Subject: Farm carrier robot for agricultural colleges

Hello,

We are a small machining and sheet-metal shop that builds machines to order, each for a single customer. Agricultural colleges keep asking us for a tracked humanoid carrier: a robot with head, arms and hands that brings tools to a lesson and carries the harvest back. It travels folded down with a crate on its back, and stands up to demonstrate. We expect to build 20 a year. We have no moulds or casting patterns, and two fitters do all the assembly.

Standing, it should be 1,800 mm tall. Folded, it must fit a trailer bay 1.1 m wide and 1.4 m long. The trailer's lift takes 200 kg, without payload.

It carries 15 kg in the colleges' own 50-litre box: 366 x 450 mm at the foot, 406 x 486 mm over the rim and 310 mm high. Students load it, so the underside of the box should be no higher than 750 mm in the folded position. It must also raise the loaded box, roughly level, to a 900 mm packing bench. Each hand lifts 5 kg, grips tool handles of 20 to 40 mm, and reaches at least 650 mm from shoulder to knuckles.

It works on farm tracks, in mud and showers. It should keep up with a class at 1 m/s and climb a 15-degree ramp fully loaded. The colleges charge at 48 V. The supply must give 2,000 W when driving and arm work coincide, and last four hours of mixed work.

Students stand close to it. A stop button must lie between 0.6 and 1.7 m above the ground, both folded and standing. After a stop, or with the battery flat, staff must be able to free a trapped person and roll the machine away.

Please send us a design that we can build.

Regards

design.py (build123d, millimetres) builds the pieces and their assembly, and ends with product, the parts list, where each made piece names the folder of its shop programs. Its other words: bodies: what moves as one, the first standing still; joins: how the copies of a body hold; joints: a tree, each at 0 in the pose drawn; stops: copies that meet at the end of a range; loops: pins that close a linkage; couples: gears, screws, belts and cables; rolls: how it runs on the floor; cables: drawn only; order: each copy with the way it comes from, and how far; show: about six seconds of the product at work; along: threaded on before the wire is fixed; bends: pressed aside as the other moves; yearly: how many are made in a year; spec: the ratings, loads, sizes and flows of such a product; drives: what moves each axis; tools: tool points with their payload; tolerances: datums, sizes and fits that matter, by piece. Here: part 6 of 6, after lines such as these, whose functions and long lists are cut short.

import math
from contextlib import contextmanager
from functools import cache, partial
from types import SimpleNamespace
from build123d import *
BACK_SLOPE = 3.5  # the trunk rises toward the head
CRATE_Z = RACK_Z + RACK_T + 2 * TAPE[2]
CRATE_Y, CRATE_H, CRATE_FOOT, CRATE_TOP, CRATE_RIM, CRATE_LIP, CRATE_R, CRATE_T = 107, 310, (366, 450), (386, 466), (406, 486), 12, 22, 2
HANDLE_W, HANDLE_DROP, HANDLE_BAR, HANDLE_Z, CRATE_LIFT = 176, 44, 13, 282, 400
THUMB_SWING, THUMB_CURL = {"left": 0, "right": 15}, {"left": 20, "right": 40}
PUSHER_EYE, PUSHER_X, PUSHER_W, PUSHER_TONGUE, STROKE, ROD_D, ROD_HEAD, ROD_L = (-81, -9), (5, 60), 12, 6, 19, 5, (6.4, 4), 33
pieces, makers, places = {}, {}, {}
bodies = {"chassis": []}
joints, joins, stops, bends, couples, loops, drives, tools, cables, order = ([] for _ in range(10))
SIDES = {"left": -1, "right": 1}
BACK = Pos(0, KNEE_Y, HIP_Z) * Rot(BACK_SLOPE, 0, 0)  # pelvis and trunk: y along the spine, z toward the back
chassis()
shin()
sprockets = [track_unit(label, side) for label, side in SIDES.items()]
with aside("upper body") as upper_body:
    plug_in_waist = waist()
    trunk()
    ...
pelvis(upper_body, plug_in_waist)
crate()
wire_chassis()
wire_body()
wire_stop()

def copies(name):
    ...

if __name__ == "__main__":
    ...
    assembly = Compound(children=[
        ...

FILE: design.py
        *copies("Release button nut"),  # Release button nut
        *copies("Button screw M5x10"),  # Button screw M5x10
        *copies("Hood gasket"),  # Hood gasket
        *copies("Hood"),  # Hood
        *copies("Grommet 20x8"),  # Grommet 20x8
        *copies("Grommet 20x4"),  # Grommet 20x4
        *copies("Button screw M4x12"),  # Button screw M4x12
        *copies("Thigh drive cheek"),  # Thigh drive cheek
        *copies("Reducer ring 40"),  # Reducer ring 40
        *copies("Reducer output 40"),  # Reducer output 40
        *copies("Wave generator 40"),  # Wave generator 40
        *copies("Rotor shaft 40"),  # Rotor shaft 40
        *copies("Motor rotor 40"),  # Motor rotor 40
        *copies("Tube bush 40"),  # Tube bush 40
        *copies("Wire tube 40"),  # Wire tube 40
        *copies("Motor housing 40"),  # Motor housing 40
        *copies("Lead sleeve 40"),  # Lead sleeve 40
        *copies("Motor stator 40"),  # Motor stator 40
        *copies("Flanged bearing 40x52 outer ring"),  # Flanged bearing 40x52 outer ring
        *copies("Flanged bearing 40x52 inner ring"),  # Flanged bearing 40x52 inner ring
        *copies("Brake body 40"),  # Brake body 40
        *copies("Brake disc 40"),  # Brake disc 40
        *copies("Cap screw M4x20"),  # Cap screw M4x20
        *copies("Motor encoder ring 40"),  # Motor encoder ring 40
        *copies("Shaft nut 40"),  # Shaft nut 40
        *copies("Output encoder ring 40"),  # Output encoder ring 40
        *copies("Servo drive 40"),  # Servo drive 40
        *copies("Tube seal 40"),  # Tube seal 40
        *copies("Cover O-ring 40"),  # Cover O-ring 40
        *copies("Joint cover 40"),  # Joint cover 40
        *copies("Cap screw M4x45"),  # Cap screw M4x45
        *copies("Cap screw M5x30"),  # Cap screw M5x30
        *copies("Pin 8x20"),  # Pin 8x20
        *copies("Thigh idler cheek"),  # Thigh idler cheek
        *copies("Thigh web"),  # Thigh web
        *copies("Pin 5x12"),  # Pin 5x12
        *copies("Cap screw M5x16"),  # Cap screw M5x16
        *copies("Trunnion 40"),  # Trunnion 40
        *copies("Bearing 40x52 outer ring"),  # Bearing 40x52 outer ring
        *copies("Bearing 40x52 inner ring"),  # Bearing 40x52 inner ring
        *copies("Column rear shell"),  # Column rear shell
        *copies("Button screw M4x8"),  # Button screw M4x8
        *copies("Column front shell"),  # Column front shell
        *copies("Shin plate"),  # Shin plate
        *copies("Friction shim 50"),  # Friction shim 50
        *copies("Friction shim 40"),  # Friction shim 40
        *copies("Shin web"),  # Shin web
        *copies("Cap screw M8x25"),  # Cap screw M8x25
        *copies("Cap screw M6x25"),  # Cap screw M6x25
        *copies("Knee barrel"),  # Knee barrel
        *copies("Left shin cover"),  # Left shin cover
        *copies("Left ankle cover"),  # Left ankle cover
        *copies("Shin panel"),  # Shin panel
        *copies("Right shin cover"),  # Right shin cover
        *copies("Right ankle cover"),  # Right ankle cover
        *copies("Track wheel"),  # Track wheel
        *copies("Recoil axle"),  # Recoil axle
        *copies("Bearing 15x28 outer ring"),  # Bearing 15x28 outer ring
        *copies("Bearing 15x28 inner ring"),  # Bearing 15x28 inner ring
        *copies("Recoil ring"),  # Recoil ring
        *copies("Guide bush"),  # Guide bush
        *copies("Bogie axle"),  # Bogie axle
        *copies("Bogie ring"),  # Bogie ring
        *copies("Axle"),  # Axle
        *copies("Axle ring"),  # Axle ring
        *copies("Carrier roller"),  # Carrier roller
        *copies("Idler shaft"),  # Idler shaft
        *copies("Apex wheel"),  # Apex wheel
        *copies("Flanged bearing 15x28 outer ring"),  # Flanged bearing 15x28 outer ring
        *copies("Flanged bearing 15x28 inner ring"),  # Flanged bearing 15x28 inner ring
        *copies("Motor slide"),  # Motor slide
        *copies("Hub motor case"),  # Hub motor case
        *copies("Hub motor output"),  # Hub motor output
        *copies("Cap screw M6x20"),  # Cap screw M6x20
        *copies("Sprocket drum"),  # Sprocket drum
        *copies("Sprocket"),  # Sprocket
        *copies("Stub shaft"),  # Stub shaft
        *copies("Cap screw M6x55"),  # Cap screw M6x55
        *copies("Inner track plate"),  # Inner track plate
        *copies("Track spacer"),  # Track spacer
        *copies("Outer track plate"),  # Outer track plate
        *copies("Roller cap"),  # Roller cap
        *copies("Cap screw M8x40"),  # Cap screw M8x40
        *copies("Bogie"),  # Bogie
        *copies("Pivot bush"),  # Pivot bush
        *copies("Spacer 15x15"),  # Spacer 15x15
        *copies("Bogie spring"),  # Bogie spring
        *copies("Wide washer M8"),  # Wide washer M8
        *copies("Spacer 15x9"),  # Spacer 15x9
        *copies("Strut tube"),  # Strut tube
        *copies("Strut rod"),  # Strut rod
        *copies("Cap screw M8x30"),  # Cap screw M8x30
        *copies("Hub cap"),  # Hub cap
        *copies("Cap screw M8x35"),  # Cap screw M8x35
        *copies("Washer M8"),  # Washer M8
        *copies("Jack block"),  # Jack block
        *copies("Jack screw"),  # Jack screw
        *copies("Lock nut"),  # Lock nut
        *copies("Tension slide"),  # Tension slide
        *copies("Idler disc"),  # Idler disc
        *copies("Pivot sleeve"),  # Pivot sleeve
        *copies("Pivot cap"),  # Pivot cap
        *copies("Cap screw M10x130"),  # Cap screw M10x130
        *copies("Track belt"),  # Track belt
        *copies("Waist plate"),  # Waist plate
        *copies("Reducer ring 32"),  # Reducer ring 32
        *copies("Reducer output 32"),  # Reducer output 32
        *copies("Wave generator 32"),  # Wave generator 32
        *copies("Rotor shaft 32"),  # Rotor shaft 32
        *copies("Cap screw M3x8"),  # Cap screw M3x8
        *copies("Motor rotor 32"),  # Motor rotor 32
        *copies("Tube bush 32"),  # Tube bush 32
        *copies("Wire tube 32"),  # Wire tube 32
        *copies("Motor housing 32"),  # Motor housing 32
        *copies("Lead sleeve 32"),  # Lead sleeve 32
        *copies("Motor stator 32"),  # Motor stator 32
        *copies("Flanged bearing 30x42 outer ring"),  # Flanged bearing 30x42 outer ring
        *copies("Flanged bearing 30x42 inner ring"),  # Flanged bearing 30x42 inner ring
        *copies("Brake body 32"),  # Brake body 32
        *copies("Brake disc 32"),  # Brake disc 32
        *copies("Cap screw M3x16"),  # Cap screw M3x16
        *copies("Motor encoder ring 32"),  # Motor encoder ring 32
        *copies("Shaft nut 32"),  # Shaft nut 32
        *copies("Output encoder ring 32"),  # Output encoder ring 32
        *copies("Servo drive 32"),  # Servo drive 32
        *copies("Tube plug 32"),  # Tube plug 32
        *copies("Lead clamp 32"),  # Lead clamp 32
        *copies("Tube seal 32"),  # Tube seal 32
        *copies("Cover O-ring 32"),  # Cover O-ring 32
        *copies("Joint cover 32"),  # Joint cover 32
        *copies("Cap screw M3x45"),  # Cap screw M3x45
        *copies("Cap screw M5x25"),  # Cap screw M5x25
        *copies("Grommet 8x4"),  # Grommet 8x4
        *copies("Waist flange"),  # Waist flange
        *copies("Neck plate"),  # Neck plate
        *copies("Flat actuator case"),  # Flat actuator case
        *copies("Flat actuator output"),  # Flat actuator output
        *copies("Trunk plate"),  # Trunk plate
        *copies("Shoulder plate"),  # Shoulder plate
        *copies("Trunk web"),  # Trunk web
        *copies("Grommet 12x4"),  # Grommet 12x4
        *copies("Computer"),  # Computer
        *copies("Chest board"),  # Chest board
        *copies("Actuator plug"),  # Actuator plug
        *copies("Stop pod"),  # Stop pod
        *copies("Stop button"),  # Stop button
        *copies("Stop button nut"),  # Stop button nut
        *copies("Stop contacts"),  # Stop contacts
        *copies("Reducer ring 25"),  # Reducer ring 25
        *copies("Reducer output 25"),  # Reducer output 25
        *copies("Wave generator 25"),  # Wave generator 25
        *copies("Rotor shaft 25"),  # Rotor shaft 25
        *copies("Motor rotor 25"),  # Motor rotor 25
        *copies("Tube bush 25"),  # Tube bush 25
        *copies("Wire tube 25"),  # Wire tube 25
        *copies("Motor housing 25"),  # Motor housing 25
        *copies("Lead sleeve 25"),  # Lead sleeve 25
        *copies("Motor stator 25"),  # Motor stator 25
        *copies("Flanged bearing 25x37 outer ring"),  # Flanged bearing 25x37 outer ring
        *copies("Flanged bearing 25x37 inner ring"),  # Flanged bearing 25x37 inner ring
        *copies("Brake body 25"),  # Brake body 25
        *copies("Brake disc 25"),  # Brake disc 25
        *copies("Motor encoder ring 25"),  # Motor encoder ring 25
        *copies("Shaft nut 25"),  # Shaft nut 25
        *copies("Output encoder ring 25"),  # Output encoder ring 25
        *copies("Servo drive 25"),  # Servo drive 25
        *copies("Tube plug 25"),  # Tube plug 25
        *copies("Lead clamp 25"),  # Lead clamp 25
        *copies("Tube seal 25"),  # Tube seal 25
        *copies("Cover O-ring 25"),  # Cover O-ring 25
        *copies("Joint cover 25"),  # Joint cover 25
        *copies("Cap screw M3x35"),  # Cap screw M3x35
        *copies("Drive plug"),  # Drive plug
        *copies("Left back shell"),  # Left back shell
        *copies("Left yoke"),  # Left yoke
        *copies("Right back shell"),  # Right back shell
        *copies("Right yoke"),  # Right yoke
        *copies("Belly shell"),  # Belly shell
        *copies("Chest shell"),  # Chest shell
        *copies("Neck flange"),  # Neck flange
        *copies("Cable bush"),  # Cable bush
        *copies("Flat mount"),  # Flat mount
        *copies("Cap screw M3x10"),  # Cap screw M3x10
        *copies("Head plate"),  # Head plate
        *copies("Camera"),  # Camera
        *copies("Skull shell"),  # Skull shell
        *copies("Face shell"),  # Face shell
        *copies("Shoulder bracket"),  # Shoulder bracket
        *copies("Ring plate 20"),  # Ring plate 20
        *copies("Reducer ring 20"),  # Reducer ring 20
        *copies("Reducer output 20"),  # Reducer output 20
        *copies("Wave generator 20"),  # Wave generator 20
        *copies("Rotor shaft 20"),  # Rotor shaft 20
        *copies("Cap screw M2.5x8"),  # Cap screw M2.5x8
        *copies("Motor rotor 20"),  # Motor rotor 20
        *copies("Tube bush 20"),  # Tube bush 20
        *copies("Wire tube 20"),  # Wire tube 20
        *copies("Motor housing 20"),  # Motor housing 20
        *copies("Lead sleeve 20"),  # Lead sleeve 20
        *copies("Motor stator 20"),  # Motor stator 20
        *copies("Flanged bearing 20x32 outer ring"),  # Flanged bearing 20x32 outer ring
        *copies("Flanged bearing 20x32 inner ring"),  # Flanged bearing 20x32 inner ring
        *copies("Brake body 20"),  # Brake body 20
        *copies("Brake disc 20"),  # Brake disc 20
        *copies("Cap screw M2.5x16"),  # Cap screw M2.5x16
        *copies("Motor encoder ring 20"),  # Motor encoder ring 20
        *copies("Shaft nut 20"),  # Shaft nut 20
        *copies("Output encoder ring 20"),  # Output encoder ring 20
        *copies("Servo drive 20"),  # Servo drive 20
        *copies("Tube plug 20"),  # Tube plug 20
        *copies("Lead clamp 20"),  # Lead clamp 20
        *copies("Tube seal 20"),  # Tube seal 20
        *copies("Cover O-ring 20"),  # Cover O-ring 20
        *copies("Joint cover 20"),  # Joint cover 20
        *copies("Cap screw M2.5x35"),  # Cap screw M2.5x35
        *copies("Cap screw M3x20"),  # Cap screw M3x20
        *copies("Upper arm link"),  # Upper arm link
        *copies("Upper arm cheek"),  # Upper arm cheek
        *copies("Elbow bracket"),  # Elbow bracket
        *copies("Cap screw M4x16"),  # Cap screw M4x16
        *copies("Ring plate 14"),  # Ring plate 14
        *copies("Reducer ring 14"),  # Reducer ring 14
        *copies("Reducer output 14"),  # Reducer output 14
        *copies("Wave generator 14"),  # Wave generator 14
        *copies("Rotor shaft 14"),  # Rotor shaft 14
        *copies("Cap screw M2x6"),  # Cap screw M2x6
        *copies("Motor rotor 14"),  # Motor rotor 14
        *copies("Tube bush 14"),  # Tube bush 14
        *copies("Wire tube 14"),  # Wire tube 14
        *copies("Motor housing 14"),  # Motor housing 14
        *copies("Lead sleeve 14"),  # Lead sleeve 14
        *copies("Motor stator 14"),  # Motor stator 14
        *copies("Flanged bearing 15x24 outer ring"),  # Flanged bearing 15x24 outer ring
        *copies("Flanged bearing 15x24 inner ring"),  # Flanged bearing 15x24 inner ring
        *copies("Brake body 14"),  # Brake body 14
        *copies("Brake disc 14"),  # Brake disc 14
        *copies("Cap screw M2x12"),  # Cap screw M2x12
        *copies("Motor encoder ring 14"),  # Motor encoder ring 14
        *copies("Shaft nut 14"),  # Shaft nut 14
        *copies("Output encoder ring 14"),  # Output encoder ring 14
        *copies("Servo drive 14"),  # Servo drive 14
        *copies("Tube plug 14"),  # Tube plug 14
        *copies("Lead clamp 14"),  # Lead clamp 14
        *copies("Tube seal 14"),  # Tube seal 14
        *copies("Cover O-ring 14"),  # Cover O-ring 14
        *copies("Joint cover 14"),  # Joint cover 14
        *copies("Cap screw M2x30"),  # Cap screw M2x30
        *copies("Forearm link"),  # Forearm link
        *copies("Forearm cheek"),  # Forearm cheek
        *copies("Wrist bracket"),  # Wrist bracket
        *copies("Cap screw M3x14"),  # Cap screw M3x14
        *copies("Hand link"),  # Hand link
        *copies("Left upper arm rear shell"),  # Left upper arm rear shell
        *copies("Left upper arm front shell"),  # Left upper arm front shell
        *copies("Left guard"),  # Left guard
        *copies("Tapping screw 2.9x13"),  # Tapping screw 2.9x13
        *copies("Left forearm shell"),  # Left forearm shell
        *copies("Left forearm cover"),  # Left forearm cover
        *copies("Vent"),  # Vent
        *copies("Left wrist cover"),  # Left wrist cover
        *copies("Button screw M3x8"),  # Button screw M3x8
        *copies("Left thumb base"),  # Left thumb base
        *copies("Thumb servo case"),  # Thumb servo case
        *copies("Thumb servo output"),  # Thumb servo output
        *copies("Left palm"),  # Left palm
        *copies("Palm sleeve"),  # Palm sleeve
        *copies("Tapping screw 2.2x19"),  # Tapping screw 2.2x19
        *copies("Knurled pin 4x10"),  # Knurled pin 4x10
        *copies("Hand controller"),  # Hand controller
        *copies("Tapping screw 2.2x6.5"),  # Tapping screw 2.2x6.5
        *copies("Distal phalanx"),  # Distal phalanx
        *copies("Finger link"),  # Finger link
        *copies("Knurled pin 2.5x7"),  # Knurled pin 2.5x7
        *copies("Proximal phalanx"),  # Proximal phalanx
        *copies("Knurled pin 3x14"),  # Knurled pin 3x14
        *copies("Finger pad"),  # Finger pad
        *copies("Finger actuator case"),  # Finger actuator case
        *copies("Finger actuator rod"),  # Finger actuator rod
        *copies("Knurled pin 2.5x14"),  # Knurled pin 2.5x14
        *copies("Knurled pin 3x60"),  # Knurled pin 3x60
        *copies("Knurled pin 2.5x52"),  # Knurled pin 2.5x52
        *copies("Knurled pin 3x16"),  # Knurled pin 3x16
        *copies("Left palm plate"),  # Left palm plate
        *copies("Palm pad"),  # Palm pad
        *copies("Tapping screw 2.9x9.5"),  # Tapping screw 2.9x9.5
        *copies("Left hand cover"),  # Left hand cover
        *copies("Right upper arm rear shell"),  # Right upper arm rear shell
        *copies("Right upper arm front shell"),  # Right upper arm front shell
        *copies("Right guard"),  # Right guard
        *copies("Right forearm shell"),  # Right forearm shell
        *copies("Right forearm cover"),  # Right forearm cover
        *copies("Right wrist cover"),  # Right wrist cover
        *copies("Right thumb base"),  # Right thumb base
        *copies("Right palm"),  # Right palm
        *copies("Right palm plate"),  # Right palm plate
        *copies("Right hand cover"),  # Right hand cover
        *copies("Left hip plate"),  # Left hip plate
        *copies("Pin 6x20"),  # Pin 6x20
        *copies("Hip cap"),  # Hip cap
        *copies("Right hip plate"),  # Right hip plate
        *copies("Pelvis cover"),  # Pelvis cover
        *copies("Rack"),  # Rack
        *copies("Countersunk screw M5x12"),  # Countersunk screw M5x12
        *copies("Loop tape"),  # Loop tape
        *copies("Crate"),  # Crate
        *copies("Crate handle"),  # Crate handle
        *copies("Hook tape"),  # Hook tape
    ])


def both(**moves):
    """The same move of both arms."""
    return {f"{label} {joint.replace('_', ' ')}": value for label in SIDES for joint, value in moves.items()}


def grip(share):
    """The fingers at this share of their stroke."""
    return {joint["name"]: joint["range"][0] + share * STROKE for joint in joints if joint["name"].endswith("finger")}


def sequence(*steps):
    """Each step holds every servo axis that it doesn't move."""
    pose = {drive["joint"]: 0 for drive in drives if not drive["joint"].endswith("track")}
    return [{"move": (pose := pose | moves), "seconds": seconds} for seconds, moves in steps]


def after(name):
    """Folded, some joints have their whole range only once others have lifted their limb; the hand's joints move with the arm held."""
    label, _, joint = name.partition(" ")
    held = {drive["joint"]: 0 for drive in drives if drive["joint"].startswith((label, *UPRIGHT, "waist")) and not drive["joint"].endswith(("finger", "thumb", "swing", "track"))}
    first = {"ankle": {"knee": 45, "hip": 45}, "hip": {"ankle": 90, "knee": 90}, "waist": UPRIGHT | {"crate": CRATE_LIFT}}.get(name)
    if joint in ("shoulder pitch", "elbow", "wrist"):
        first = {label + " shoulder roll": 60}
    elif joint.endswith(("finger", "thumb")):
        first = held | {label + " thumb swing": -THUMB_SWING[label]}
    elif joint == "thumb swing":
        first = held | {finger: value for finger, value in (grip(0) | OPEN_THUMBS).items() if finger.startswith(label)}
    return {"after": first} if first else {}


UPRIGHT = {"ankle": 90, "knee": 90, "hip": 90 - BACK_SLOPE}
OPEN_THUMBS = {joint["name"]: joint["range"][0] for joint in joints if joint["name"].endswith("thumb")}
product = {
    "name": "Tracked humanoid carrier",
    "yearly": 20,
    "pieces": pieces,
    "bodies": bodies,
    "joins": joins,
    "tolerances": {"together": [[base, f"{link} {cheek} cheek"] for base, link in (("Deck", "Ankle"), ("Thigh web", "Thigh")) for cheek in ("drive", "idler")]},
    "joints": [joint | after(joint["name"]) for joint in joints],
    "stops": stops,
    "bends": bends,
    "loops": loops,
    "couples": couples,
    "rolls": {"along": [0, 1, 0], "wheels": sprockets},
    "drives": drives,
    "tools": tools + [{"on": "Rack-1", "at": list((BACK * Pos(0, CRATE_Y, CRATE_Z)).position), "payload_kg": 15}],
    # Supply rails
    #   48 V battery, 80 A fuse in the pack -> battery socket, 10 mm2 leads -> two contactors in series -> power board (48 V, 57 A in all)
    #   48 V tracks, 2 x 16 A, 30 A fuses -> track amplifiers -> hub cable (phases, brake, encoder) -> hub motors
    #   48 V body, 25 A, 30 A fuse -> harness (2 x 4 mm2, logic supply, enable, two brake releases and CAN; 35 A plugs) -> ankle, knee, hip and waist drives (8 A) -> chest board
    #   48 V arms, 2 x 8 A, 10 A fuses, and neck, 1 A, 2 A fuse -> from drive to drive through the wire tubes -> hand roll -> hand controller
    #      Every lead and plug from the waist on has seven cores: 48 V, return, logic supply, enable, the arms' brake release, and the CAN pair.
    #      Each drive's outlet has a fuse to suit the next lead: 10 A for the 5 mm leads (1 mm2), 7.5 A for 4 mm (0.75 mm2) and 3 A for 3 mm (0.35 mm2).
    #      The drives share out the current so that peak torques together stay within these fuses.
    #   48 V logic, 2 A, from the battery's pilot contacts behind a 3 A fuse in the pack -> main switch -> converter (24 V: safety relay and radio), the logic of all drives,
    #      and the computer, which feeds the camera over USB. It stays on through a stop.
    #   48 V brake release, 1 A a group: the pilot contacts ahead of the main switch, which also charge the rescue pack, or that pack or the rescue socket if the battery is flat -> key switch -> one hold-to-run button each
    #      for tracks, body and arms -> power board -> the release inputs of that group's drives. It needs no contactor, enable or computer.
    #      Each button is fed through the break contact of the one before it, so that one group is free at a time, and logic and release together stay within the 3 A fuse.
    #   48 V charge, 10 A: charge socket -> diode and 10 A fuse in the pack, so the socket's contacts are dead
    #   12 V, 1 A a channel, from each hand controller -> five finger actuators with position sensors (five cores each), and the thumb servo (three)
    # Each joint's servo drive runs its motor, releases its brake (24 V, chopped from the 48) and reads its two encoder rings; the flat actuators hold all of that.
    # Each of the stop button's two contacts, in series with one of the radio's, is a channel of the safety relay, which the start button resets if both contactors' mirror contacts are closed.
    # It then closes the first contactor; the power board charges the rail through 15 ohms and a resettable fuse, and closes the second once the rail is up. Only that one's make contact enables the drives.
    # A stop takes the enable from all drives (torque off, brakes closed) and drops both contactors. The brake chopper takes what the motors feed back.
    # While a release button is held, the joints' motors are shorted, so that a limb sinks slowly and can be lifted off someone; the tracks roll free, and the fingers open.
    "cables": cables,
    "order": order,
    "show": sequence(
        (1.2, {"roll": 600, "neck pitch": 70, **OPEN_THUMBS}),
        (1.5, {"ankle": 66, "knee": 82, "hip": -14, "neck pitch": 30, **both(shoulder_roll=18, shoulder_pitch=15), **grip(0.05)}),
        (1.5, {"neck yaw": 35, "waist": 3, **both(shoulder_pitch=75, shoulder_roll=28, elbow=35, arm_twist=20, forearm_twist=45, wrist=20, thumb_swing=150)}),
        (0.8, {"neck yaw": -35, "neck pitch": 10, "waist": -3, **both(wrist=45, hand_roll=40, thumb_swing=90), **grip(0.3)}),
        (1.2, {"roll": 800, "neck yaw": 0, "neck pitch": 70, "waist": 0, **both(shoulder_pitch=40, shoulder_roll=55, elbow=80, arm_twist=-25, forearm_twist=0, hand_roll=0, thumb_swing=0), **grip(0.9)})),
    "spec": {"grams": 170000, "volts": 48, "watts": 2000, "run_hours": 4},
}
